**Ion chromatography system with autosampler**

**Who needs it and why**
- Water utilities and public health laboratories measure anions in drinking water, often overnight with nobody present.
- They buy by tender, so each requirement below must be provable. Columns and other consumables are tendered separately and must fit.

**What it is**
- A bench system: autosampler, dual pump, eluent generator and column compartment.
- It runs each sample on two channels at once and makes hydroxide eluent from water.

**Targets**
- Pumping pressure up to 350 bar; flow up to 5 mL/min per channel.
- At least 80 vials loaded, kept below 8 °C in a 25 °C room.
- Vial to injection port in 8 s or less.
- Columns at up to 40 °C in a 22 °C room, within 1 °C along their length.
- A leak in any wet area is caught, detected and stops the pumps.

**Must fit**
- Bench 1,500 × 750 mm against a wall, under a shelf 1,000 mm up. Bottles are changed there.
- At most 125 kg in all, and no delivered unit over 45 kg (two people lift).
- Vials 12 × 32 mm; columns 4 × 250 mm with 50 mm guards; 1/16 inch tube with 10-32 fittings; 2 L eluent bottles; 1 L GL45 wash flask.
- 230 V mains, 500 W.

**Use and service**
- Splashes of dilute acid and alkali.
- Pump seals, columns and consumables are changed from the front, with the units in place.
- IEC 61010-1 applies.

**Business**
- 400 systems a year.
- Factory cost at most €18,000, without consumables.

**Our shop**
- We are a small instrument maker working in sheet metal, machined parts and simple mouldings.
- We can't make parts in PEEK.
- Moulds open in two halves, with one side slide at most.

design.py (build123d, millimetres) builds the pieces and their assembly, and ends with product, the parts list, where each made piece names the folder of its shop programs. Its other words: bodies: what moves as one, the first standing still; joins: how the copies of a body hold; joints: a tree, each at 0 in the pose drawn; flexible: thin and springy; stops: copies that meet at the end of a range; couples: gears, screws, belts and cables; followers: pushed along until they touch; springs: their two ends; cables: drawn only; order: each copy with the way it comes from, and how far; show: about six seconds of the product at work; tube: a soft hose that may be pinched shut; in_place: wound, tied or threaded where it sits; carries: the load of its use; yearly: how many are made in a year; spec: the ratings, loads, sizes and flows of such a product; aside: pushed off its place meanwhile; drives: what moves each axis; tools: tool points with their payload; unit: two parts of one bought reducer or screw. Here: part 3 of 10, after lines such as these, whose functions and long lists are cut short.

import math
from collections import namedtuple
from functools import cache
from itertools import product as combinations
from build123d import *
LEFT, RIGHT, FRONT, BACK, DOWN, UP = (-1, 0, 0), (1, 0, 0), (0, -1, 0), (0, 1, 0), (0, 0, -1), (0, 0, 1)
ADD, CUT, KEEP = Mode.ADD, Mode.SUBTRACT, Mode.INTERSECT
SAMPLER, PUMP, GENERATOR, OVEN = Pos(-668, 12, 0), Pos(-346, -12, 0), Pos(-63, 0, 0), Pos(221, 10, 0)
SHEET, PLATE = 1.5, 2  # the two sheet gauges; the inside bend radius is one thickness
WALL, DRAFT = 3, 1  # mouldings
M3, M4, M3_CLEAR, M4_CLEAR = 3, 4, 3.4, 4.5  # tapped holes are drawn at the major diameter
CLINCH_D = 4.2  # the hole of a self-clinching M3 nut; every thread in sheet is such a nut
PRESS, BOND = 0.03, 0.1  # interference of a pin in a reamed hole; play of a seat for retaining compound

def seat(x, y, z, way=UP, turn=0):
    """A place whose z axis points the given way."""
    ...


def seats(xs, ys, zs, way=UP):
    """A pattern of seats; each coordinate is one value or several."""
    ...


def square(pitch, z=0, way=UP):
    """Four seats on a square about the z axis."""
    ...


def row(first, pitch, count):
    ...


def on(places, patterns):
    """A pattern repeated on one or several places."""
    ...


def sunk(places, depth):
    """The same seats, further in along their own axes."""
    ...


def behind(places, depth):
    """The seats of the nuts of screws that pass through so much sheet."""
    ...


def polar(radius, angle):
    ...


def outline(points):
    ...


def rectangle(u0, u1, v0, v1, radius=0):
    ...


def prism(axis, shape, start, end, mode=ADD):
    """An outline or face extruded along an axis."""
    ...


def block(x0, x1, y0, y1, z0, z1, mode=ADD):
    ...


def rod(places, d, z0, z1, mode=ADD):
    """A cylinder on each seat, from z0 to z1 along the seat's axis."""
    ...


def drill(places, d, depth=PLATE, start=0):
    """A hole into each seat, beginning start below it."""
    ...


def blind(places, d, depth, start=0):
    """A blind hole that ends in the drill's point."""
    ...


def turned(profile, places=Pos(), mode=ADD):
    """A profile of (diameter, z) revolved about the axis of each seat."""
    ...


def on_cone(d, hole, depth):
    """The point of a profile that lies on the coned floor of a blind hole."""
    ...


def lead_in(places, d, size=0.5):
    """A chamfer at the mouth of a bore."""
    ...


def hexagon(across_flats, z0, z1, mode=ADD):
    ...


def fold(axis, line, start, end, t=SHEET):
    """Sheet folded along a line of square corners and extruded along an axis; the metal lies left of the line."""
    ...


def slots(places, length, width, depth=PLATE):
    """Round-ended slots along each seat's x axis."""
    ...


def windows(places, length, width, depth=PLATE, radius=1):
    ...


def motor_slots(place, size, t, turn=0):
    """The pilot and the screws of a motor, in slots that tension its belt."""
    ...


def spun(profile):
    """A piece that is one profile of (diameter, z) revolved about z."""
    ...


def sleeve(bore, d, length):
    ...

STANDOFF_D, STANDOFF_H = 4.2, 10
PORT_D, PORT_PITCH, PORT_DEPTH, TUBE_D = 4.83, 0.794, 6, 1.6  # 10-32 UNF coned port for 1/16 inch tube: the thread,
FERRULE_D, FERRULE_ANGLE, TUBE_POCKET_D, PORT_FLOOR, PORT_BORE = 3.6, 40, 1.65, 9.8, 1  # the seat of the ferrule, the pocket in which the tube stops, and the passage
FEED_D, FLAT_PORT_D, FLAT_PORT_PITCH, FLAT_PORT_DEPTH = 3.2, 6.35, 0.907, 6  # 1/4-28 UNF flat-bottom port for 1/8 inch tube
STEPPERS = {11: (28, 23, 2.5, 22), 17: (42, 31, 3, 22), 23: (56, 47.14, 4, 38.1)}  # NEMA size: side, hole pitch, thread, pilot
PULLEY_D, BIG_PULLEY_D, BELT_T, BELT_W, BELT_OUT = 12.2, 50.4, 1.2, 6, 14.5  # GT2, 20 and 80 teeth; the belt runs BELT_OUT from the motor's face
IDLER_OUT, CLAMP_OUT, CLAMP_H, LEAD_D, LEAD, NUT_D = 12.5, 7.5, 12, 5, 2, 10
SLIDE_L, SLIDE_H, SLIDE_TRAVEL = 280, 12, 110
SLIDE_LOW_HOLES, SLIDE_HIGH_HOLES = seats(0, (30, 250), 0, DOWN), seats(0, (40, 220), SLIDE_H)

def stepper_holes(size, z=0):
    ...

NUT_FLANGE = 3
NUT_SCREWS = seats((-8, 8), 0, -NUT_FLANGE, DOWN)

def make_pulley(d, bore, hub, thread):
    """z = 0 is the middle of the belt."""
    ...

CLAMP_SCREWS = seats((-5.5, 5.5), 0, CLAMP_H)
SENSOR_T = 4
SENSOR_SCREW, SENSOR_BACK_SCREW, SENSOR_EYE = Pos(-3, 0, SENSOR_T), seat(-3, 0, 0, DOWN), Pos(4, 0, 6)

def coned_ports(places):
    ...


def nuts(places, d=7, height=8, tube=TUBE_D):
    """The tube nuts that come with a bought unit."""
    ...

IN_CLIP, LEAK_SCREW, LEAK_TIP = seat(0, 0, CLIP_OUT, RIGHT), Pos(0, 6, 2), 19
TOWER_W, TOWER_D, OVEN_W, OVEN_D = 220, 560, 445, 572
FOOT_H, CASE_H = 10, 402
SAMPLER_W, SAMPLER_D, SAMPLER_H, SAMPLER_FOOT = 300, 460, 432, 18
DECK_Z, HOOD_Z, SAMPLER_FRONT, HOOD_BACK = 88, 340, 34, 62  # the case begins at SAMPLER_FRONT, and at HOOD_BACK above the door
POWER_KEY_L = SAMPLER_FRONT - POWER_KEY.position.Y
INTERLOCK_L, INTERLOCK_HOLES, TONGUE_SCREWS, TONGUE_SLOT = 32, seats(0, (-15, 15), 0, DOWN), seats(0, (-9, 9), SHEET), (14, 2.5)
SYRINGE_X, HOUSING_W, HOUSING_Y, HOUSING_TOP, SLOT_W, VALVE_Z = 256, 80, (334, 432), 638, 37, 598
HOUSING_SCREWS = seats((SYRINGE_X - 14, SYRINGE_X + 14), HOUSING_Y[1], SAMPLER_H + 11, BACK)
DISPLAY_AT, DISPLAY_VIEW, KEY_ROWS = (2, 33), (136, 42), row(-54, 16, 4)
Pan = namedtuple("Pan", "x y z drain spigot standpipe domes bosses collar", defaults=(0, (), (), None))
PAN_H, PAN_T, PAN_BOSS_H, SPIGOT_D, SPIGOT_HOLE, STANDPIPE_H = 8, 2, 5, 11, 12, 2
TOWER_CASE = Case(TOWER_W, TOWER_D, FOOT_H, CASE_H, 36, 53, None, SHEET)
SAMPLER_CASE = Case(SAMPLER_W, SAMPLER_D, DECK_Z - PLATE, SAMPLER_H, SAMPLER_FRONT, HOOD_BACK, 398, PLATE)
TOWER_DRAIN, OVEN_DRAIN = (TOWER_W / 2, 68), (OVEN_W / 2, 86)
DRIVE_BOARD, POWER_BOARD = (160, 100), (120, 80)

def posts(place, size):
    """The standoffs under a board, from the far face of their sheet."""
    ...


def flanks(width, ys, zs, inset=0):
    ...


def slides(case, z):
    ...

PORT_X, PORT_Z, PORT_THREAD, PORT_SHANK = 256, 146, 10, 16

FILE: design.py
def make_power_key():
    with BuildPart() as key:
        prism("z", rectangle(-11, 11, -5, 5, 4.9), -POWER_KEY_L, 3)
        fillet(key.edges().group_by(Axis.Z)[-1], 1.5)
        rod(Pos(), PORT_THREAD, -POWER_KEY_L - 8, -POWER_KEY_L)
    return key.part


def make_interlock():
    """Only the tongue closes its two positive-break contacts"""
    with BuildPart() as switch:
        prism("z", rectangle(-11, 11, -22, 22, 2), 0, INTERLOCK_L)
        windows(seat(0, 0, 0, DOWN), *TONGUE_SLOT, 16, 0.5)
        lead = [(-2, 0), (2, 0), (TONGUE_SLOT[1] / 2, 1), (-TONGUE_SLOT[1] / 2, 1)]
        prism("x", lead, -TONGUE_SLOT[0] / 2, TONGUE_SLOT[0] / 2, CUT)
        drill(INTERLOCK_HOLES, M3, 6)
    return switch.part


def make_tongue():
    with BuildPart() as tongue:
        prism("z", rectangle(-5, 5, -14, 14, 2), 0, SHEET)
        prism("y", [(-5, 0), (5, 0), ((5, 24), 3), ((-5, 24), 3)], -SHEET / 2, SHEET / 2)
        block(-2.5, 2.5, -1, 1, 16, 21, CUT)
        drill(TONGUE_SCREWS, 3.2)
    return tongue.part


def make_display():
    with BuildPart() as display:
        block(-75, 75, -27, 27, -9, 0)
        block(1 - DISPLAY_VIEW[0] / 2, DISPLAY_VIEW[0] / 2 - 1, 1 - DISPLAY_VIEW[1] / 2, DISPLAY_VIEW[1] / 2 - 1, 0, 1)
    return display.part


# ---------------------------------------------------------------- autosampler: needle arm

X_TRAVEL, Y_TRAVEL, Z_TRAVEL, FOOT_TRAVEL = 180, 256, 80, 45
ARM_X, CARRIAGE_Y, NEEDLE_AT = 220, 119, (36, -27)
ARM_X_MIN, CARRIAGE_Y_MIN = 40, 73
GANTRY_X, GANTRY_Y, GANTRY_Z = (8, 292), SAMPLER_CASE.bulkhead, 275
ROD_D, BUSH_D, BUSH_L, SLIDE_ROD_D = 10, 12, 15, 6
X_ROD_Y, X_ROD_Z, Y_ROD_Z = 364, (GANTRY_Z - 35, GANTRY_Z + 35), (GANTRY_Z - 17, GANTRY_Z + 17)
X_ROD_L = GANTRY_X[1] - GANTRY_X[0] - 2 * PLATE
X_MOTOR_X, X_BELT_SPAN, Y_BELT_SPAN, Y_BELT_X = 266, 246, 308, -6
X_MOTOR, X_IDLER = seat(X_MOTOR_X, GANTRY_Y, GANTRY_Z, FRONT), seat(X_MOTOR_X - X_BELT_SPAN, GANTRY_Y - PLATE, GANTRY_Z, FRONT)
X_SENSOR = seat(36, GANTRY_Y - PLATE, 250, FRONT)
GANTRY_SCREWS = seats((60, 230), GANTRY_Y - PLATE, (232, 300), FRONT)
GANTRY_NUTS, X_IDLER_NUT, X_SENSOR_NUT = behind(GANTRY_SCREWS, 2 * PLATE), behind(X_IDLER, PLATE), behind(X_SENSOR * SENSOR_SCREW, SENSOR_T + PLATE)
X_ROD_SCREWS = flanks(sum(GANTRY_X), X_ROD_Y, X_ROD_Z, GANTRY_X[0])

# Pieces on the X carriage are drawn from the arm's middle; those on the Y carriage from its middle too
ARM, HEAD = SAMPLER * Pos(ARM_X, 0, 0), SAMPLER * Pos(ARM_X, CARRIAGE_Y, 0)
X_BLOCK_HALF, X_BLOCK_Y, X_BLOCK_Z, ROD_SEAT = 27, (352, 376), (228, 322), 10
ARM_END_Y, ARM_END_Z, Y_BELT_Z = (38, 50), (248, 319), 331.5
Y_ROD_Y = (ARM_END_Y[1] - 5, X_BLOCK_Y[0] + ROD_SEAT)
Y_ROD_SCREWS = seats(0, ARM_END_Y[0], Y_ROD_Z, FRONT) + seats(0, X_BLOCK_Y[1] - 5, Y_ROD_Z, BACK)
X_CLAMP = seat(0, X_BLOCK_Y[1], GANTRY_Z, BACK, 180)
Y_IDLER, Y_MOTOR = Pos(Y_BELT_X, 44, ARM_END_Z[1]), seat(Y_BELT_X, 44 + Y_BELT_SPAN, Y_BELT_Z + BELT_OUT, DOWN, 90)
Y_BRACKET_SCREWS = seats((-20, 12), X_BLOCK_Y[1] + PLATE, 296, BACK)
Y_SENSOR = seat(-20, X_BLOCK_Y[0], GANTRY_Z, FRONT, 90)
Y_BLOCK_HALF, Y_BLOCK_Z = (11, 20), (246, Y_BELT_Z - CLAMP_OUT)
Y_CLAMP = Pos(Y_BELT_X, 0, Y_BLOCK_Z[1]) * Rot(0, 0, -90)
Z_FRAME_Z, Z_FRAME_Y, Z_SLIDE_Z = (216, 340), (-20, 22), (312, 334)
Z_FRAME_SCREWS = seats(Y_BLOCK_HALF[0] + PLATE, (-9, 12), (GANTRY_Z, 308), RIGHT)
Z_MOTOR, Z_ROD, FOOT_ROD, Z_SENSOR = seat(32, 6, Z_FRAME_Z[1], DOWN), (22, -13), (24, NEEDLE_AT[1]), seat(Y_BLOCK_HALF[0] - SENSOR_T, -11, 329, RIGHT)
Z_SENSOR_NUT = behind(Z_SENSOR * SENSOR_BACK_SCREW, SENSOR_T + PLATE)  # this sensor lies outside the frame, and looks through it at the slide
Y_FLAG, FLAG_SCREW = seat(-Y_BLOCK_HALF[0], 3, GANTRY_Z + 4, LEFT), Pos(0, 0, SHEET)
X_BUSHINGS = flanks(0, X_ROD_Y, X_ROD_Z, BUSH_L - X_BLOCK_HALF)
Y_BUSHINGS = seats(0, BUSH_L - Y_BLOCK_HALF[1], Y_ROD_Z, FRONT) + seats(0, Y_BLOCK_HALF[1] - BUSH_L, Y_ROD_Z, BACK)
Z_NUT = Pos(Z_MOTOR.position.X, Z_MOTOR.position.Y, Z_SLIDE_Z[0])
SLIDE_ROD_L = Z_FRAME_Z[1] - Z_FRAME_Z[0] - 2 * PLATE
FOOT_Z, NEEDLE_TIP, GUARD_D = (Z_SLIDE_Z[1] - SLIDE_ROD_L - 10, Z_SLIDE_Z[1] - SLIDE_ROD_L), 208, 3
FOOT_W, FOOT_X = 13, (19, 42)  # covers a vial's cap; over the first column of vials it passes 2.5 inside the tray's handle
GUARD_L = Z_SLIDE_Z[0] - FOOT_TRAVEL - FOOT_Z[0]
FOOT_SPRING = dict(wire=0.7, outer=8, active_coils=42, free_length=140, fitted_length=Z_SLIDE_Z[0] - FOOT_Z[1])
# Two drag chains carry the arm's leads and the sample tube. The X chain rolls on the deck behind the tray, and the Y chain in a trough beside the arm, 96 above the tray's handles.
# Each is fixed at the middle of its travel. A chain's end is drawn from its joint, on the face that carries it, with the chain toward +x
Chain = namedtuple("Chain", "width radius")
X_CHAIN, Y_CHAIN, CHAIN_H, CHAIN_WALL, CHAIN_END_L = Chain(19, 48), Chain(13, 18), 10, 1.5, 16
CHAIN_END_SCREWS, X_CHAIN_Y, Y_CHAIN_X, TROUGH_Z = seats((-4, -12), 0, CHAIN_WALL), 362, -22, 290
IN_CHAIN = 5.5  # the lines' height over the face that carries a chain's end
X_CHAIN_JOINT, Y_CHAIN_JOINT = 8, -4  # where each chain leaves its moving end, from the middle of the carriage
X_CHAIN_FIXED, X_CHAIN_MOVING = Pos(ARM_X_MIN + X_TRAVEL / 2 + X_CHAIN_JOINT, X_CHAIN_Y, DECK_Z), Pos(X_CHAIN_JOINT, X_CHAIN_Y, DECK_Z + 2 * X_CHAIN.radius)
Y_CHAIN_FIXED, Y_CHAIN_MOVING = seat(Y_CHAIN_X, CARRIAGE_Y_MIN + Y_TRAVEL / 2 + Y_CHAIN_JOINT, TROUGH_Z, UP, 90), seat(Y_CHAIN_X, Y_CHAIN_JOINT, TROUGH_Z + 2 * Y_CHAIN.radius, UP, 90)
X_BRACKET_SCREWS, TROUGH_SCREWS = seats((-12, 12), X_BLOCK_Y[1] + SHEET, 249, BACK), seats((-23, -16), X_BLOCK_Y[0] - SHEET, 298, FRONT)
Y_CHAIN_BRACKET_SCREWS, TROUGH_WALL, TIE_SLOT = seats(-Y_BLOCK_HALF[0] - SHEET, (-16, -8), 314, LEFT), -36, (4, 2)


def chain_nuts(end, t=SHEET):
    return behind(on(end, CHAIN_END_SCREWS), CHAIN_WALL + t)


def make_chain_end(chain):
    """Its comb holds the lines by a tie, and is not drawn"""
    with BuildPart() as end:
        block(-CHAIN_END_L, 0, -chain.width / 2, chain.width / 2, 0, CHAIN_H)
        block(-CHAIN_END_L, 0, CHAIN_WALL - chain.width / 2, chain.width / 2 - CHAIN_WALL, CHAIN_WALL, CHAIN_H, CUT)
        drill(CHAIN_END_SCREWS, M3_CLEAR, CHAIN_WALL)
    return end.part


def make_x_chain_bracket():
    """Hangs from the X carriage, and carries the moving end of the X chain."""
    y, z = X_BLOCK_Y[1] + SHEET, X_CHAIN_MOVING.position.Z - SHEET
    with BuildPart() as bracket:
        fold("x", [(X_CHAIN_Y - 10, z), (y, z), (y, 253)], -17, 17)
        block(X_CHAIN_JOINT + 1, 17, 0, y, z, z + 8, CUT)
        drill(X_BRACKET_SCREWS, M3_CLEAR, SHEET)
        drill(chain_nuts(X_CHAIN_MOVING), CLINCH_D)
        windows(seats((-4, 4), y, 212, BACK), *TIE_SLOT[::-1], SHEET, 0.5)
    return bracket.part


def make_chain_trough():
    """Stands out from the X carriage. The Y chain lies on its floor, and the lines that feed it are tied along its wall."""
    x, z, back, front = TROUGH_WALL, TROUGH_Z - SHEET, X_BLOCK_Y[0], Y_CHAIN_FIXED.position.Y - CHAIN_END_L - 2
    with BuildPart() as trough:
        fold("y", [(x, z + 33), (x, z), (Y_CHAIN_X + 7, z)], front, back - 25)
        fold("z", [(-12, back), (x, back), (x, back - 30)], z + 4.5, z + 19)
        block(x, x + SHEET, front, back - 6, z + 4.5, z + 33)
        drill(TROUGH_SCREWS, M3_CLEAR, SHEET)
        drill(chain_nuts(Y_CHAIN_FIXED), CLINCH_D)
        windows(seats(x, row(front + 10, 65, 3), (z + 16.5, z + 29.5), LEFT), *TIE_SLOT, SHEET, 0.5)
    return trough.part


def make_y_chain_bracket():
    x, z = -Y_BLOCK_HALF[0], Y_CHAIN_MOVING.position.Z
    with BuildPart() as bracket:
        fold("y", [(x, 309), (x, z), (Y_CHAIN_X - 7, z)], Y_CHAIN_JOINT - CHAIN_END_L - 1, Y_CHAIN_JOINT + 1)
        drill(Y_CHAIN_BRACKET_SCREWS, M3_CLEAR, SHEET)
        drill(chain_nuts(Y_CHAIN_MOVING), CLINCH_D)
    return bracket.part


def make_gantry_frame():
    x0, x1 = GANTRY_X
    with BuildPart() as frame:
        fold("z", [(x1, X_ROD_Y - 12), (x1, GANTRY_Y), (x0, GANTRY_Y), (x0, X_ROD_Y - 12)], 222, 328, PLATE)
        drill(X_ROD_SCREWS, M4_CLEAR)
        drill(GANTRY_SCREWS + X_IDLER_NUT, M3_CLEAR)
        motor_slots(X_MOTOR, 17, PLATE)
        drill(X_SENSOR_NUT, CLINCH_D)
    return frame.part


def make_home_flag():
    """Stands before a home sensor at the end of a travel."""
    with BuildPart() as flag:
        fold("y", [(-5, 0), (10, 0), (10, 15)], -5, 5)
        drill(FLAG_SCREW, M3_CLEAR)
    return flag.part


def rod_profile(d, length, thread):
    end = [(0, 3.3 * thread + 1), (thread, 3 * thread + 1), (thread, 0), (d - 0.8, 0), (d, 0.4)]
    return end + [(size, length - z) for size, z in end[::-1]]


def make_guide_rod(d, length, thread):
    """Hardened and ground shaft, h6, tapped at both ends."""
    return spun(rod_profile(d, length, thread))


def make_x_carriage():
    with BuildPart() as carriage:
        block(-X_BLOCK_HALF, X_BLOCK_HALF, *X_BLOCK_Y, *X_BLOCK_Z)
        bores = seats(X_BLOCK_HALF, X_ROD_Y, X_ROD_Z, RIGHT)
        drill(bores, BUSH_D, 2 * X_BLOCK_HALF)
        lead_in(bores + seats(-X_BLOCK_HALF, X_ROD_Y, X_ROD_Z, LEFT), BUSH_D)
        sockets = seats(0, X_BLOCK_Y[0], Y_ROD_Z, FRONT)
        drill(sockets, ROD_D, ROD_SEAT)
        lead_in(sockets, ROD_D)
        drill(Y_ROD_SCREWS[2:], M4_CLEAR, 20)
        rod(Y_ROD_SCREWS[2:], 8, 0, 5, CUT)
        blind(sunk(on(X_CLAMP, CLAMP_SCREWS), CLAMP_H) + sunk(Y_BRACKET_SCREWS, PLATE) + sunk([Y_SENSOR * SENSOR_SCREW], SENSOR_T), M3, 11)
        blind(sunk(X_BRACKET_SCREWS + TROUGH_SCREWS, SHEET), M3, 8)
    return carriage.part


def make_arm_end():
    with BuildPart() as end:
        block(-13, 9, *ARM_END_Y, *ARM_END_Z)
        sockets = seats(0, ARM_END_Y[1], Y_ROD_Z, BACK)
        drill(sockets, ROD_D, ARM_END_Y[1] - Y_ROD_Y[0])
        lead_in(sockets, ROD_D)
        drill(Y_ROD_SCREWS[:2], M4_CLEAR, 12)
        blind(Y_IDLER, M3, 10)
    return end.part


def make_y_motor_bracket():
    x, y, z = Y_MOTOR.position
    with BuildPart() as bracket:
        fold("x", [(X_BLOCK_Y[1] + PLATE, 288), (X_BLOCK_Y[1] + PLATE, z), (y - 22, z)], x - 21, x + 23, PLATE)
        drill(Y_BRACKET_SCREWS, M3_CLEAR)
        motor_slots(Y_MOTOR, 17, PLATE)
    return bracket.part


def make_y_carriage():
    hx, hy = Y_BLOCK_HALF
    with BuildPart() as carriage:
        block(-hx, hx, -hy, hy, *Y_BLOCK_Z)
        bores = seats(0, hy, Y_ROD_Z, BACK)
        drill(bores, BUSH_D, 2 * hy)
        lead_in(bores + seats(0, -hy, Y_ROD_Z, FRONT), BUSH_D)
        blind(sunk(on(Y_CLAMP, CLAMP_SCREWS), CLAMP_H) + sunk(Z_FRAME_SCREWS, PLATE) + [Y_FLAG], M3, 11)
        blind(sunk(Y_CHAIN_BRACKET_SCREWS, SHEET), M3, 8)
    return carriage.part


Z_ROD_SCREWS = [seat(*Z_ROD, Z_FRAME_Z[0], DOWN), seat(*Z_ROD, Z_FRAME_Z[1])]


def make_z_frame():
    x, (z0, z1) = Y_BLOCK_HALF[0], Z_FRAME_Z
    with BuildPart() as frame:
        fold("y", [(48, z1), (x, z1), (x, z0), (32, z0)], *Z_FRAME_Y, PLATE)
        drill(Z_FRAME_SCREWS + Z_ROD_SCREWS, M3_CLEAR)
        drill(on(Z_MOTOR, stepper_holes(11, PLATE)), 2.9)
        rod(Z_MOTOR, STEPPERS[11][3] + 0.3, 0, PLATE, CUT)
        drill(Z_SENSOR_NUT, CLINCH_D)
        windows(Z_SENSOR * SENSOR_EYE, 4.6, 6.6, radius=0.5)
    return frame.part


def make_z_slide():
    (z0, z1), (x, y, _) = Z_SLIDE_Z, Z_MOTOR.position
    with BuildPart() as slide:
        block(16, 46, -34, 13.5, z0, z1)
        drill(seats(*Z_ROD, z1) + seats(*FOOT_ROD, z1), SLIDE_ROD_D + 0.1, z1 - z0)
        drill(seat(x, y, z1), NUT_D, z1 - z0)
        lead_in(seat(x, y, z0, DOWN), NUT_D)
        blind(sunk(on(Z_NUT, NUT_SCREWS), NUT_FLANGE), M3, 10)
        blind(seat(*NEEDLE_AT, z1), PORT_D, 12)
        drill(seat(*NEEDLE_AT, z1), 2, z1 - z0)
    return slide.part


def make_needle():
    length = Z_SLIDE_Z[1] - NEEDLE_TIP
    return spun([(0.6, -length), (TUBE_D, 3 - length), (TUBE_D, -10), (PORT_D, -10), (PORT_D, 0), (8, 0), (8, 9), (TUBE_D + 0.1, 9), (TUBE_D + 0.1, 3), (0.5, 3), (0.5, -length)])


def make_stripper_foot():
    """Holds the vial down while the needle draws out."""
    z0, z1 = FOOT_Z
    with BuildPart() as foot:
        block(*FOOT_X, NEEDLE_AT[1] - FOOT_W / 2, NEEDLE_AT[1] + FOOT_W / 2, z0, z1)
        drill(seat(*FOOT_ROD, z1), M3_CLEAR, z1 - z0)
        drill(seat(*FOOT_ROD, z0, DOWN), 6.5, 4)
        drill(seat(*NEEDLE_AT, z1), GUARD_D + BOND, z1 - z0)
    return foot.part


def make_spring(sizes):
    return sleeve(sizes["outer"] - 2 * sizes["wire"], sizes["outer"], sizes["fitted_length"])


# ---------------------------------------------------------------- autosampler: syringe drive

SYRINGE_Y, SYRINGE_TRAVEL, SYRINGE_WEB, SYRINGE_ROD_Y, SHELF_Z = 341, 40, 350, 407, 531
SYRINGE_CARRIAGE_Z, BARREL_TOP, BARREL_L, SYRINGE_BORE = (484, 508), VALVE_Z - 16.5, 62, 4.6
SYRINGE_MOTOR, SYRINGE_VALVE = seat(SYRINGE_X, 380, SHELF_Z, DOWN), seat(SYRINGE_X, SYRINGE_WEB + PLATE, VALVE_Z, FRONT)
SYRINGE_FOOT_SCREWS = seats((SYRINGE_X - 19, SYRINGE_X + 19), (366, 392), SAMPLER_H - SHEET, DOWN)
SHELF_SCREWS = seats((SYRINGE_X - 13, SYRINGE_X + 13), SYRINGE_WEB, SHELF_Z - 13, FRONT)
SYRINGE_ROD_SCREWS = [seat(SYRINGE_X, SYRINGE_ROD_Y, SAMPLER_H, DOWN), seat(SYRINGE_X, SYRINGE_ROD_Y, SHELF_Z)]
SYRINGE_ROD_L = SHELF_Z - SAMPLER_H - 2 * PLATE
SYRINGE_NUT = seat(SYRINGE_X, SYRINGE_MOTOR.position.Y, SYRINGE_CARRIAGE_Z[0], UP, 90)
BARREL, PLUNGER_END = Pos(SYRINGE_X, SYRINGE_Y, BARREL_TOP), SYRINGE_CARRIAGE_Z[0] + 12 - BARREL_TOP
VALVE_HOLES = square(32)[::3]
VALVE_PORTS = [Pos(0, 0, 26) * Rot(0, 0, a) * seat(16, 0, 0, RIGHT) for a in (20, 160, 215)]  # waste, needle and wash liquid
SYRINGE_SENSOR, SYRINGE_FLAG = seat(SYRINGE_X + 21, SYRINGE_WEB + PLATE, 500, BACK, -90), seat(SYRINGE_X + 10, 372, 502, RIGHT, 180)
SYRINGE_FRAME_NUTS = behind(SYRINGE_FOOT_SCREWS, SHEET + PLATE) + behind(HOUSING_SCREWS, WALL + 0.3 + PLATE) + behind(SYRINGE_SENSOR * SENSOR_SCREW, SENSOR_T + PLATE)
SYRINGE_SHELF_NUTS = behind(SHELF_SCREWS, 2 * PLATE)


def make_syringe_frame():
    lip = HOUSING_Y[1] - WALL - 0.3
    with BuildPart() as frame:
        fold("x", [(SYRINGE_WEB, VALVE_Z + 24), (SYRINGE_WEB, SAMPLER_H), (415, SAMPLER_H)], SYRINGE_X - 26, SYRINGE_X + 26, PLATE)
        fold("x", [(400, SAMPLER_H), (lip, SAMPLER_H), (lip, SAMPLER_H + 18)], SYRINGE_X - 20, SYRINGE_X + 20, PLATE)
        windows(seat(SYRINGE_X, SYRINGE_WEB, 470, FRONT), 11, 58)
        rod(SYRINGE_VALVE, 32.5, 0, PLATE, CUT)
        drill(SHELF_SCREWS + SYRINGE_ROD_SCREWS[:1] + sunk(on(SYRINGE_VALVE, VALVE_HOLES), -PLATE), M3_CLEAR)
        drill(SYRINGE_FRAME_NUTS, CLINCH_D)
    return frame.part


def make_syringe_shelf():
    y = SYRINGE_WEB + PLATE
    with BuildPart() as shelf:
        fold("x", [(415, SHELF_Z), (y, SHELF_Z), (y, SHELF_Z - 20)], SYRINGE_X - 22, SYRINGE_X + 22, PLATE)
        drill(SYRINGE_SHELF_NUTS, CLINCH_D)
        drill(SYRINGE_ROD_SCREWS[1:] + on(SYRINGE_MOTOR, stepper_holes(17, PLATE)), M3_CLEAR)
        rod(SYRINGE_MOTOR, STEPPERS[17][3] + 0.3, 0, PLATE, CUT)
    return shelf.part


def make_syringe_carriage():
    z0, z1 = SYRINGE_CARRIAGE_Z
    with BuildPart() as carriage:
        block(SYRINGE_X - 10, SYRINGE_X + 10, 356, 414, z0, z1)
        nose = [(5, SYRINGE_Y - 4), ((5, 356), 3.5), (10, 356), (10, 360)]
        prism("z", Pos(SYRINGE_X, 0) * outline(nose + [(-10, 360), (-10, 356), ((-5, 356), 3.5), (-5, SYRINGE_Y - 4)]), z0, z0 + 12)
        drill(seat(SYRINGE_X, SYRINGE_ROD_Y, z1), SLIDE_ROD_D + 0.1, z1 - z0)
        drill(seat(SYRINGE_X, SYRINGE_MOTOR.position.Y, z1), NUT_D, z1 - z0)
        lead_in(seat(SYRINGE_X, SYRINGE_MOTOR.position.Y, z0, DOWN), NUT_D)
        drill(seat(SYRINGE_X, SYRINGE_Y, z0 + 12), M3, 12)
        blind(sunk(on(SYRINGE_NUT, NUT_SCREWS), NUT_FLANGE) + [SYRINGE_FLAG], M3, 10)
    return carriage.part


SYRINGE_PORT = seat(0, -16, SYRINGE_WEB + PLATE - SYRINGE_Y, FRONT)
SYRINGE_THREAD, SYRINGE_PORT_DEPTH, SYRINGE_TIP = FLAT_PORT_D, FLAT_PORT_DEPTH, 6.5  # 1/4-28 flat-bottom port; the barrel's PTFE tip seals on its floor before the shoulder lands


def make_syringe_valve():
    with BuildPart() as valve:
        block(-20, 20, -20, 20, -45, 0)
        turned([(0, 0), (32, 0), ((32, 33), 2), (0, 33)])
        rod(Pos(), 12.1, -40, 30, CUT)
        rod(Pos(), 6.1, 29, 33, CUT)
        drill(VALVE_HOLES, M3, 6)
        coned_ports(VALVE_PORTS[1])
        drill(VALVE_PORTS[::2], FLAT_PORT_D, FLAT_PORT_DEPTH)
        drill(SYRINGE_PORT, SYRINGE_THREAD, SYRINGE_PORT_DEPTH)
        drill(VALVE_PORTS + [SYRINGE_PORT], PORT_BORE, 11)
    return valve.part


def make_syringe_valve_rotor():
    with BuildPart() as rotor:
        turned([(0, -39.9), (12, -39.9), (12, 29.9), (6, 29.9), (6, 31.5), (0, 31.5)])
        block(-4, 4, -0.6, 0.6, 30.5, 31.5, CUT)
    return rotor.part


def make_barrel():
    return spun([(1.5, SYRINGE_TIP), (5.2, SYRINGE_TIP), (5.2, 5), (SYRINGE_THREAD, 4.5), (SYRINGE_THREAD, 0), (10, 0), (10, -8), (8, -8), (8, 6 - BARREL_L), (10, 6 - BARREL_L), (10, -BARREL_L),
                 (SYRINGE_BORE, -BARREL_L), (SYRINGE_BORE, -9), (1.5, -8)])


def make_plunger():
    end = PLUNGER_END
    return spun([(0, end - 8), (M3, end - 8), (M3, end), (8, end), (8, end + 6), (3.5, end + 6), (3.5, -16), (SYRINGE_BORE - 0.04, -16), (SYRINGE_BORE - 0.04, -10), (0, -10)])


# ---------------------------------------------------------------- sled, shared by the pump and the generator

SLED_X, SLED_Y, SLED_Z, SLED_TALL = (16, TOWER_W - 16), (50, 470), FOOT_H + PLATE + SLIDE_H, 360
PANEL_Y, PANEL_Z, DRIP_Z = 150, (30, 386), 48
PANEL_CORNER = (6, 16)  # the upper corners are cut back so far, across and down, to pass the screws of the bay's ceiling
PANEL_SCREWS = seats(SLED_X[1], PANEL_Y + 13, (130, 330), RIGHT) + seats(SLED_X[0], PANEL_Y + 13, SLED_Z + 14, LEFT)
DRIP_SCREWS = seats((50, TOWER_W - 50), SLED_Y[0] - SHEET, SLED_Z + 12, FRONT)
SLED_SCREWS = sunk(on(slides(TOWER_CASE, FOOT_H + PLATE), SLIDE_HIGH_HOLES), -PLATE)
SLED_DRIVE, SLED_POWER = seat(SLED_X[1] - STANDOFF_H, 380, 280, LEFT), seat(SLED_X[1] - STANDOFF_H, 380, 150, LEFT)
LEAK_SENSOR = seat(98, PANEL_Y, DRIP_Z + PAN_T + 0.5 + LEAK_TIP, FRONT)  # its tip stands just above the floor of the pan
SLED_NUTS, PANEL_NUTS = behind(DRIP_SCREWS, SHEET + PLATE), behind(PANEL_SCREWS + [LEAK_SENSOR * LEAK_SCREW], 2 * PLATE)
SLED_PAN = Pan((SLED_X[0] + 4.5, SLED_X[1] - 6.5), (SLED_Y[0] + 4, PANEL_Y), DRIP_Z, TOWER_DRAIN, DRIP_Z - SLED_Z + 2, STANDPIPE_H)  # its rear wall is sealed to the panel with silicone


def make_sled():
    (x0, x1), (y0, y1), low = SLED_X, SLED_Y, SLED_Z + 20
    with BuildPart() as sled:
        fold("y", [(x0, low), (x0, SLED_Z), (x1, SLED_Z), (x1, SLED_TALL)], y0 + 6, y1, PLATE)
        prism("x", [(y0, low), ((PANEL_Y + 2, low), 3), (PANEL_Y + 2, SLED_TALL + 1), (y0, SLED_TALL + 1)], x1 - 5, x1 + 1, CUT)
        fold("x", [(y0, low - 2), (y0, SLED_Z), (y0 + 30, SLED_Z)], x0 + 7, x1 - 7, PLATE)
        drill(PANEL_SCREWS + SLED_SCREWS, M3_CLEAR)
        drill(SLED_NUTS, CLINCH_D)
        drill(seat(*TOWER_DRAIN, SLED_Z, DOWN), SPIGOT_HOLE)
        rod(posts(SLED_DRIVE, DRIVE_BOARD) + posts(SLED_POWER, POWER_BOARD), STANDOFF_D, 0, PLATE, CUT)
    return sled.part

def make_drip_tray():
    y0, y1, x0, x1 = SLED_Y[0] - SHEET, PANEL_Y - 0.5, SLED_X[0] + 1, SLED_X[1] - 3
    with BuildPart() as tray:
        fold("x", [(y1 - SHEET, DRIP_Z), (y0, DRIP_Z), (y0, SLED_Z + 4)], x0 + 6, x1 - 6)
        fold("y", [(x0, DRIP_Z + 10), (x0, DRIP_Z - SHEET), (x1, DRIP_Z - SHEET), (x1, DRIP_Z + 10)], y0 + 6, y1 - SHEET)
        drill(DRIP_SCREWS, M3_CLEAR, SHEET)
        drill(seat(*TOWER_DRAIN, DRIP_Z), SPIGOT_HOLE, SHEET)
    return tray.part


def panel_pan():
    x0, x1 = SLED_X[0] + PLATE, SLED_X[1] - PLATE
    fold("z", [(x0, PANEL_Y + 20), (x0, PANEL_Y), (x1, PANEL_Y), (x1, PANEL_Y + 20)], PANEL_Z[0], PANEL_Z[1] - PANEL_CORNER[1], PLATE)
    block(x0 + PANEL_CORNER[0], x1 - PANEL_CORNER[0], PANEL_Y, PANEL_Y + PLATE, *PANEL_Z)


# ---------------------------------------------------------------- pump; each drive is drawn from the panel's face, between its heads

PUMP_X, PUMP_Z, HEAD_PITCH, HEAD_D = 66, (160, 325), 45, 40
DRIVES = [Pos(PUMP_X, PANEL_Y, z) for z in PUMP_Z]
BORES = seats((HEAD_PITCH / 2, -HEAD_PITCH / 2), 0, 0, FRONT)  # the primary head is on the right
HOUSING_HALF, HOUSING_L, HOUSING_H, POCKET_HALF, POCKET_Y = 44, 112, 26, 38, (57, 102)
CAM_Y, CAM_D, CAM_W, STROKE, SHAFT_D, SHAFT_BEARING = 82, 28, 8, 4.4, 12, (24, 6)  # the cams' diameter is the mean
# Piston speeds over a turn, (degrees, multiples of the flow), with straight ramps between. The primary piston precompresses by 0.1 mm, delivers at twice the flow and refills;
# the secondary one stores half of that and delivers meanwhile. At every angle the two add up to the flow
PISTON_SPEEDS = (((0, 0), (10, 0.8), (20, 0), (40, 2), (200, 2), (220, 0), (245, -3.2), (335, -3.2), (360, 0)),
                 ((0, 1), (20, 1), (40, -1), (200, -1), (220, 1), (360, 1)))
CAM_POSE, PRIMARY_TOP = 120, 220  # the angle at which both stand at half stroke, and that of the primary piston's front dead centre
# Two POM-lined wrapped bushes 16 x 18 x 10, greased, carry a crosshead: the rear one stops on a shoulder, and the front one is pressed to its depth with a stepped mandrel.
# The guide screw passes between them with 1 to spare on each side, however they are turned
CROSSHEAD_BUSH, CROSSHEAD_BUSH_Y = (18, 10), (30, 46)
SLEEVE_WEB = (7.3, 8.8)  # the spring's seat, behind the panel's face
MAGNET, MAGNET_DEPTH, HOLDER_D = (8, 5), 10, 7  # the piston's holder floats by 0.5 in the magnet's pocket
CROSSHEAD_D, CROSSHEAD_Y, ROLLER_D, ROLLER_W, ROLLER_PIN = 16, (34, 66), 13, 5, 4
PISTON_D, SEAL_D, SEAL_L, WASH_L, SPIGOT_L, PILOT_D = 3.175, 6.4, 4, 14, 6, 20
SEAL_WASHER_T = 1.2  # keeps the weep bush and the wash seal in
WASH_SEAL_Z, WEEP_D, WEEP_Z = 4.5, 2.5, 2.5  # the wash seal's heel and the weep hole behind it lie in front of the panel, over the drip pan
HEAD_L, HEAD_BOLT_R, BOLT_SEAT = (26, 32), 14, 23
CHECK_THREAD, CHECK_DEPTH, TRANSDUCER_DEPTH = 8, 14, 11  # M8 x 1; valves and transducer seal on the coned floors of their ports
STEM_D, STEM_THREAD, STEM_DEPTH = 6, 10, 15.5  # the priming valve's port
WASH_RING, WASH_RING_GROOVE = (8, 1.5), (11.7, 1.2)  # an O-ring round the support ring, squeezed by a fifth
HEAD_BOLTS = [seat(*polar(HEAD_BOLT_R, a), WASH_L + BOLT_SEAT) for a in (135, 315)]
PUMP_BELT_SPAN, SIDE_PLATE_T = 67, 3
PUMP_MOTOR = seat(HOUSING_HALF, CAM_Y + PUMP_BELT_SPAN, 0, RIGHT, 90)
CAM_AXIS = seat(0, CAM_Y, 0, RIGHT, 90)  # its x axis points up, to the flats
PUMP_BELT_OUT = BELT_OUT + 1.5
SIDE_PLATE_SCREWS = flanks(0, (48, HOUSING_L - 5), (-18, 18), -HOUSING_HALF - SIDE_PLATE_T)
HOUSING_TIES = seats((-38, 38), 0, (-21, 21), FRONT)[::3]
GUIDE_SCREWS = seats((HEAD_PITCH / 2, -HEAD_PITCH / 2), (sum(CROSSHEAD_BUSH_Y) + CROSSHEAD_BUSH[1]) / 2, CROSSHEAD_D / 2 - 1.7 + 20)  # keep the crossheads from turning; set with thread lock
INDEX_SENSOR = seat(HOUSING_HALF + SIDE_PLATE_T, CAM_Y - 22, -4, RIGHT)
PISTON_SPRING = dict(wire=1.4, outer=14.5, active_coils=7, free_length=43, fitted_length=CROSSHEAD_Y[0] - SLEEVE_WEB[1])
ROLLER_Y = CAM_Y - (CAM_D + ROLLER_D) / 2
# The cams' hubs look outward
CAMS = [CAM_AXIS * Pos(0, 0, HEAD_PITCH / 2), CAM_AXIS * Rot(180, 0, 0) * Pos(0, 0, HEAD_PITCH / 2)]
CAM_BEARINGS = flanks(0, CAM_Y, 0, -POCKET_HALF)
CROSSHEADS = sunk(BORES, CROSSHEAD_Y[0])
REAR_BUSHES, FRONT_BUSHES = (sunk(BORES, y + CROSSHEAD_BUSH[1]) for y in CROSSHEAD_BUSH_Y[::-1])
PUMP_PULLEY, PUMP_PINION = CAM_AXIS * Pos(0, 0, HOUSING_HALF + PUMP_BELT_OUT), PUMP_MOTOR * Pos(0, 0, PUMP_BELT_OUT)


def radial(angle, z, out=0):
    return Rot(0, 0, angle) * seat(HEAD_D / 2 + out, 0, z, RIGHT)


CHECK_PORTS = [radial(a, WASH_L + 14) for a in (90, 270)]
PRIME_PORT, HEAD_PORTS = radial(65, WASH_L + 14), [radial(105, WASH_L + 8), radial(240, WASH_L + 12)]
WASH_PORTS, WEEP_HOLE = [radial(a, 9.5) for a in (80, 280)], radial(270, WEEP_Z)


def make_pump_housing():
    with BuildPart() as housing:
        block(-HOUSING_HALF, HOUSING_HALF, PLATE, HOUSING_L, -HOUSING_H, HOUSING_H)
        prism("z", rectangle(-POCKET_HALF, POCKET_HALF, *POCKET_Y, 8.5), -HOUSING_H, HOUSING_H, CUT)
        drill(BORES, CROSSHEAD_BUSH[0], CROSSHEAD_BUSH_Y[1] + CROSSHEAD_BUSH[1])
        drill(BORES, CROSSHEAD_D + 0.5, POCKET_Y[0] + 6)
        lead_in(sunk(BORES, PLATE), CROSSHEAD_BUSH[0])
        rod(CAM_AXIS, SHAFT_BEARING[0], -HOUSING_HALF, HOUSING_HALF, CUT)
        lead_in(flanks(0, CAM_Y, 0, -HOUSING_HALF), SHAFT_BEARING[0])
        blind(sunk(on(BORES, HEAD_BOLTS), WASH_L + BOLT_SEAT + PLATE), M4, 15)
        blind(sunk(HOUSING_TIES, PLATE) + sunk(SIDE_PLATE_SCREWS, SIDE_PLATE_T), M3, 9)
        rod(GUIDE_SCREWS, M4, -21, 0, CUT)
        blind(INDEX_SENSOR * SENSOR_SCREW * Pos(0, 0, -SENSOR_T - SIDE_PLATE_T), M3, 6.8)
    return housing.part


def make_side_plate(motor):
    """Keeps a camshaft bearing in; the right one carries the motor and the index sensor."""
    x = HOUSING_HALF if motor else -HOUSING_HALF - SIDE_PLATE_T
    with BuildPart() as plate:
        prism("x", rectangle(42, CAM_Y + PUMP_BELT_SPAN + 32 if motor else HOUSING_L + 1, -30 if motor else -25, 30 if motor else 25, 4), x, x + SIDE_PLATE_T)
        rod(CAM_AXIS, 20, -60, 60, CUT)
        drill(SIDE_PLATE_SCREWS, M3_CLEAR, SIDE_PLATE_T)
        if motor:
            motor_slots(PUMP_MOTOR, 23, SIDE_PLATE_T, 90)
            drill(INDEX_SENSOR * SENSOR_SCREW, M3_CLEAR, SIDE_PLATE_T, SENSOR_T)
    return plate.part


def make_pump_pulley():
    """Once a turn the index sensor looks through a hole in its web."""
    eye = (PUMP_PULLEY.inverse() * INDEX_SENSOR * SENSOR_EYE).position
    with BuildPart() as pulley:
        add(make_pulley(BIG_PULLEY_D, SHAFT_D, 23, M4))
        rod(Pos(eye.X, eye.Y), 4.5, -4.5, 4.5, CUT)
    return pulley.part


CAMSHAFT_Z, CAM_SCREW_Z, FLAT_W, FLAT_DEPTH = (-HOUSING_HALF - 2, HOUSING_HALF + PUMP_BELT_OUT + 5), 32, 7, 0.5
CAMSHAFT_FLATS = (-CAM_SCREW_Z, CAM_SCREW_Z, HOUSING_HALF + PUMP_BELT_OUT - 8)
CAM_SCREWS = on(CAM_AXIS, seats(SHAFT_D / 2 - FLAT_DEPTH + 5, 0, CAMSHAFT_FLATS[:2], RIGHT))


def pin_profile(d, z0, z1):
    return [(0, z0), (d - 1, z0), (d, z0 + 0.5), (d, z1 - 0.5), (d - 1, z1), (0, z1)]


def make_camshaft():
    with BuildPart() as shaft:
        turned(pin_profile(SHAFT_D, *CAMSHAFT_Z))
        for z in CAMSHAFT_FLATS:
            block(SHAFT_D / 2 - FLAT_DEPTH, SHAFT_D, -SHAFT_D, SHAFT_D, z - FLAT_W / 2, z + FLAT_W / 2, CUT)
    return shaft.part


CAM_HUB_D, CAM_HUB_L = 22, POCKET_HALF - HEAD_PITCH / 2
CAM_SCREW = seat(SHAFT_D / 2 - FLAT_DEPTH + 5, 0, CAM_SCREW_Z - HEAD_PITCH / 2, RIGHT)


def swept(k, angle):
    """The area under a piston's speed up to an angle of the turn, and its speed there."""
    area = 0
    for (a0, v0), (a1, v1) in zip(PISTON_SPEEDS[k], PISTON_SPEEDS[k][1:]):
        speed = v0 + (v1 - v0) * (min(angle, a1) - a0) / (a1 - a0)
        area += (v0 + speed) / 2 * (min(angle, a1) - a0)
        if angle <= a1:
            return area, speed


def lift(k, angle):
    """How far a piston stands ahead of its drawn place, and its rise for a radian of the cam."""
    mm, (area, speed) = STROKE / swept(0, PRIMARY_TOP)[0], swept(k, angle)
    return mm * (area - swept(k, CAM_POSE)[0]), math.degrees(mm * speed)


def cam_track(k):
    """The points that the roller touches; the secondary cam is turned over, so its track runs the other way round."""
    hand, points = 2 * k - 1, []
    for angle in row(0, 5, 72):
        ahead, rise = lift(k, angle)
        reach, bearing = CAM_Y - ROLLER_Y + ahead, hand * (angle - CAM_POSE - 90)
        points.append(Vector(polar(reach, bearing)) - Vector(polar(ROLLER_D / 2, bearing - hand * math.degrees(math.atan2(rise, reach)))))
    return points[::hand]


def make_cam(k):
    """The primary (0) or secondary (1) cam with its hub; z = 0 is the middle of the track, which is polished instead of ground"""
    with BuildPart() as cam:
        prism("z", Face(Wire(Edge.make_spline(cam_track(k), periodic=True))), -CAM_W / 2, CAM_W / 2)
        rod(Pos(), CAM_HUB_D, CAM_W / 2, CAM_HUB_L - 1)
        rod(Pos(), 15, CAM_HUB_L - 1, CAM_HUB_L)
        rod(Pos(), SHAFT_D, -CAM_W / 2, CAM_HUB_L, CUT)
        lead_in(seat(0, 0, CAM_HUB_L), SHAFT_D, 0.4)
        rod(CAM_SCREW, M4, -7, 2, CUT)
    return cam.part


CROSSHEAD_L, CROSSHEAD_PIN_Z = CROSSHEAD_Y[1] - CROSSHEAD_Y[0], CROSSHEAD_Y[0] - ROLLER_Y
ROLLER, ROLLER_AXLE = seat(-ROLLER_W / 2, 0, CROSSHEAD_PIN_Z, RIGHT), seat(-7, 0, CROSSHEAD_PIN_Z, RIGHT)


PIN_SEAT_D = ROLLER_PIN - 0.02
CROSSHEAD_PROFILE = pin_profile(CROSSHEAD_D - 0.04, -CROSSHEAD_L, 0)[:-1] + [(MAGNET[0] + 1, 0), (MAGNET[0], -0.5), (MAGNET[0], -MAGNET_DEPTH), (0, -MAGNET_DEPTH - 0.3 * MAGNET[0])]
GUIDE_SLOT_Z, GUIDE_SLOT_PLAY = CROSSHEAD_Y[0] - GUIDE_SCREWS[0].position.Y, STROKE / 2 + 0.5
CROSSHEAD_SLOTS = {"fork": (-CROSSHEAD_L - 1, CROSSHEAD_PIN_Z + ROLLER_D / 2 + 0.2, ROLLER_W + 0.4, CROSSHEAD_D + 0.5),  # ends, width and depth
                   "guide slot": (GUIDE_SLOT_Z - GUIDE_SLOT_PLAY, GUIDE_SLOT_Z + GUIDE_SLOT_PLAY, M4 + 0.2, 2)}


def make_crosshead():
    """z = 0 is its front face, toward the piston; its guide slot looks along +y."""
    with BuildPart() as crosshead:
        turned(CROSSHEAD_PROFILE)
        for z0, z1, width, depth in CROSSHEAD_SLOTS.values():
            slots(seat(0, CROSSHEAD_D / 2, (z0 + z1) / 2, BACK, 90), z1 - z0 + width, width, depth)
        rod(seat(0, 0, CROSSHEAD_PIN_Z, RIGHT), PIN_SEAT_D, -CROSSHEAD_D, CROSSHEAD_D, CUT)
    return crosshead.part


def make_crosshead_bush():
    d, length = CROSSHEAD_BUSH
    return sleeve(CROSSHEAD_D, d + 0.05, length)


def spring_sleeve_profile():
    d, (front, back), end = CROSSHEAD_BUSH[0] + PRESS, SLEEVE_WEB, CROSSHEAD_BUSH_Y[0]
    return [(15.2, -end), (d - 1, -end), (d, 0.5 - end), (d, -PLATE), (CROSSHEAD_D + 0.6, -PLATE), (CROSSHEAD_D, -PLATE - 0.3),
            (CROSSHEAD_D, -front), (HOLDER_D + 3, -front), (HOLDER_D + 3, -back), (15.2, -back)]


def make_spring_sleeve():
    """Pressed into the housing, it keeps the piston spring in when a head is off, and pilots the wash housing"""
    return spun(spring_sleeve_profile())


def make_magnet():
    """A pot magnet with a hardened steel face."""
    return spun([(0, -MAGNET_DEPTH), (MAGNET[0] - 0.04, -MAGNET_DEPTH), (MAGNET[0] - 0.04, MAGNET[1] - MAGNET_DEPTH), (0, MAGNET[1] - MAGNET_DEPTH)])


def make_piston():
    """A sapphire rod in its steel holder, whose crowned end is free to slide and rock on the magnet; z = 0 is the crosshead's face."""
    end = MAGNET[1] - MAGNET_DEPTH
    return spun([(0, end), (4, end), (HOLDER_D, end + 0.2), (HOLDER_D, 20), (PISTON_D, 20), (PISTON_D, 60.5), (PISTON_D - 0.6, 61), (0, 61)])


def make_seal():
    return spun([(PISTON_D, 0), (SEAL_D, 0), (SEAL_D, SEAL_L), (SEAL_D - 0.8, SEAL_L), (SEAL_D - 0.8, 1.5), (PISTON_D + 0.8, 1.5), (PISTON_D + 0.8, SEAL_L), (PISTON_D, SEAL_L)])


def wash_housing_profile():
    top, spigot, (groove, deep) = WASH_L + 2, CROSSHEAD_D - 0.04, WASH_RING_GROOVE
    return [(SEAL_D, -SPIGOT_L), (spigot - 1, -SPIGOT_L), (spigot, 0.5 - SPIGOT_L), (spigot, 0), (HEAD_D, 0), (HEAD_D, WASH_L), (PILOT_D - 0.04, WASH_L),
            (PILOT_D - 0.04, top - 0.5), (PILOT_D - 1, top), (groove, top), (groove, top - deep), (8, top - deep), (8, top - 2), (4.5, top - 2),
            (4.5, WASH_SEAL_Z + SEAL_L), (SEAL_D, WASH_SEAL_Z + SEAL_L)]


def make_wash_housing():
    """Guides the piston, and floods the back of the main seal."""
    with BuildPart() as housing:
        turned(wash_housing_profile())
        drill(HEAD_BOLTS, M4_CLEAR, 50)
        coned_ports(WASH_PORTS)
        drill(WASH_PORTS, PORT_BORE, HEAD_D / 2)
        drill(WEEP_HOLE, WEEP_D, HEAD_D / 2)
    return housing.part


WEEP_BUSH_BORE, WEEP_NECK, WEEP_CROSS_D = 3.5, (5.2, 2.5), 2  # the neck's diameter and width
WEEP_CROSS_HOLES = [Rot(0, 0, a) * seat(WEEP_NECK[0] / 2, 0, WEEP_Z, RIGHT) for a in (0, 90)]


def weep_bush_profile():
    d, (neck, width) = SEAL_D - 0.1, WEEP_NECK
    return [(WEEP_BUSH_BORE, -SPIGOT_L), (d - 0.6, -SPIGOT_L), (d, 0.3 - SPIGOT_L), (d, WEEP_Z - width / 2), (neck, WEEP_Z - width / 2), (neck, WEEP_Z + width / 2),
            (d, WEEP_Z + width / 2), (d, WASH_SEAL_Z - 0.3), (d - 0.6, WASH_SEAL_Z), (WEEP_BUSH_BORE, WASH_SEAL_Z)]


def make_weep_bush():
    """Backs the wash seal. What passes the seal runs through its cross holes and round its neck to the weep hole, however it is turned"""
    with BuildPart() as bush:
        turned(weep_bush_profile())
        drill(WEEP_CROSS_HOLES, WEEP_CROSS_D, SEAL_D + 1, -1)
    return bush.part


def head_profile(length):
    z0, z1 = WASH_L, WASH_L + length
    return [(PILOT_D + 1, z0), (HEAD_D - 1, z0), (HEAD_D, z0 + 0.5), (HEAD_D, z1 - 1.5), (HEAD_D - 3, z1), (0, z1), (0, z0 + 18.1), (3.6, z0 + 17), (3.6, z0 + 2 + SEAL_L),
            (SEAL_D, z0 + 2 + SEAL_L), (SEAL_D, z0 + 2), (PILOT_D, z0 + 2), (PILOT_D, z0 + 0.5)]


def head_blank(length):
    turned(head_profile(length))
    drill(HEAD_BOLTS, M4_CLEAR, 30)
    rod(HEAD_BOLTS, 7.5, 0, 12, CUT)


def make_primary_head():
    """Takes the inlet check valve below and the outlet one above, whose PEEK noses seal on its seats."""
    with BuildPart() as head:
        head_blank(HEAD_L[0])
        blind(CHECK_PORTS, CHECK_THREAD, CHECK_DEPTH)
        drill(CHECK_PORTS, 1.5, HEAD_D / 2)
    return head.part


TRANSDUCER = Pos(0, 0, WASH_L + HEAD_L[1])


def make_secondary_head():
    """Takes the priming valve and the pressure transducer."""
    with BuildPart() as head:
        head_blank(HEAD_L[1])
        blind(PRIME_PORT, CHECK_THREAD, STEM_THREAD)
        blind(PRIME_PORT, STEM_D, STEM_DEPTH)
        drill(PRIME_PORT, 1.5, HEAD_D / 2)
        coned_ports(HEAD_PORTS)
        drill(HEAD_PORTS, PORT_BORE, HEAD_D / 2)
        blind(TRANSDUCER, CHECK_THREAD, TRANSDUCER_DEPTH)
        drill(TRANSDUCER, 1.5, 16)
    return head.part


def sealing_nose(depth):
    """The profile from the passage to the first turn of the thread."""
    return [*(on_cone(d, CHECK_THREAD, depth) for d in (1.5, 4)), (CHECK_THREAD - 1.6, 1 - depth), (CHECK_THREAD, 2 - depth)]


def make_check_valve():
    with BuildPart() as valve:
        turned(sealing_nose(CHECK_DEPTH) + [(CHECK_THREAD, 1), (1.5, 1)])
        hexagon(13, 1, 12)
        nuts(Pos(0, 0, 12))
        rod(Pos(), 1.5, -8, 14, CUT)
    return valve.part


KNOB_FLUTES, FLUTE_D, FLUTE_L = [Pos(*polar(9.6, a), 24) for a in row(0, 22.5, 16)], 3, 7
STEM_RING, STEM_RING_AT, STEM_CROSS_HOLE = (4.5, 1), -12.5, seat(STEM_D / 2, 0, -15, RIGHT)
STEM_GROOVE_D = 4.55  # squeezes the ring by 27%
STEM = [(0, -16.55), *(on_cone(d, STEM_D, STEM_DEPTH) for d in (2.5, 3.5)), (4.4, -15.9), (4.4, -14.2), (STEM_D - 0.1, -14.2), (STEM_D - 0.1, STEM_RING_AT - 0.75),
        (STEM_GROOVE_D, STEM_RING_AT - 0.75), (STEM_GROOVE_D, STEM_RING_AT + 0.75), (STEM_D - 0.1, STEM_RING_AT + 0.75), (STEM_D - 0.1, -9)]
KNOB_PROFILE = STEM + [(CHECK_THREAD, -8), (CHECK_THREAD, 1), (6.4, 1), (6.4, 3.5), (12, 3.5), (12, 17), (18, 17), (18, 23.5), (17, 24),
                       (4.2, 24), (4.2, 16), (3.2, 15.7), (3.2, -4), (0, -4.96)]


def make_priming_knob():
    """Half a turn lifts its cone, and opens the head through the stem to the priming line."""
    with BuildPart() as knob:
        turned(KNOB_PROFILE)
        blind(Pos(), 1.5, -STEM_CROSS_HOLE.position.Z)
        drill(STEM_CROSS_HOLE, 1, STEM_D)
        drill(KNOB_FLUTES, FLUTE_D, FLUTE_L)
    return knob.part


LUER_BARB_END, LUER_TAIL = 33, 16
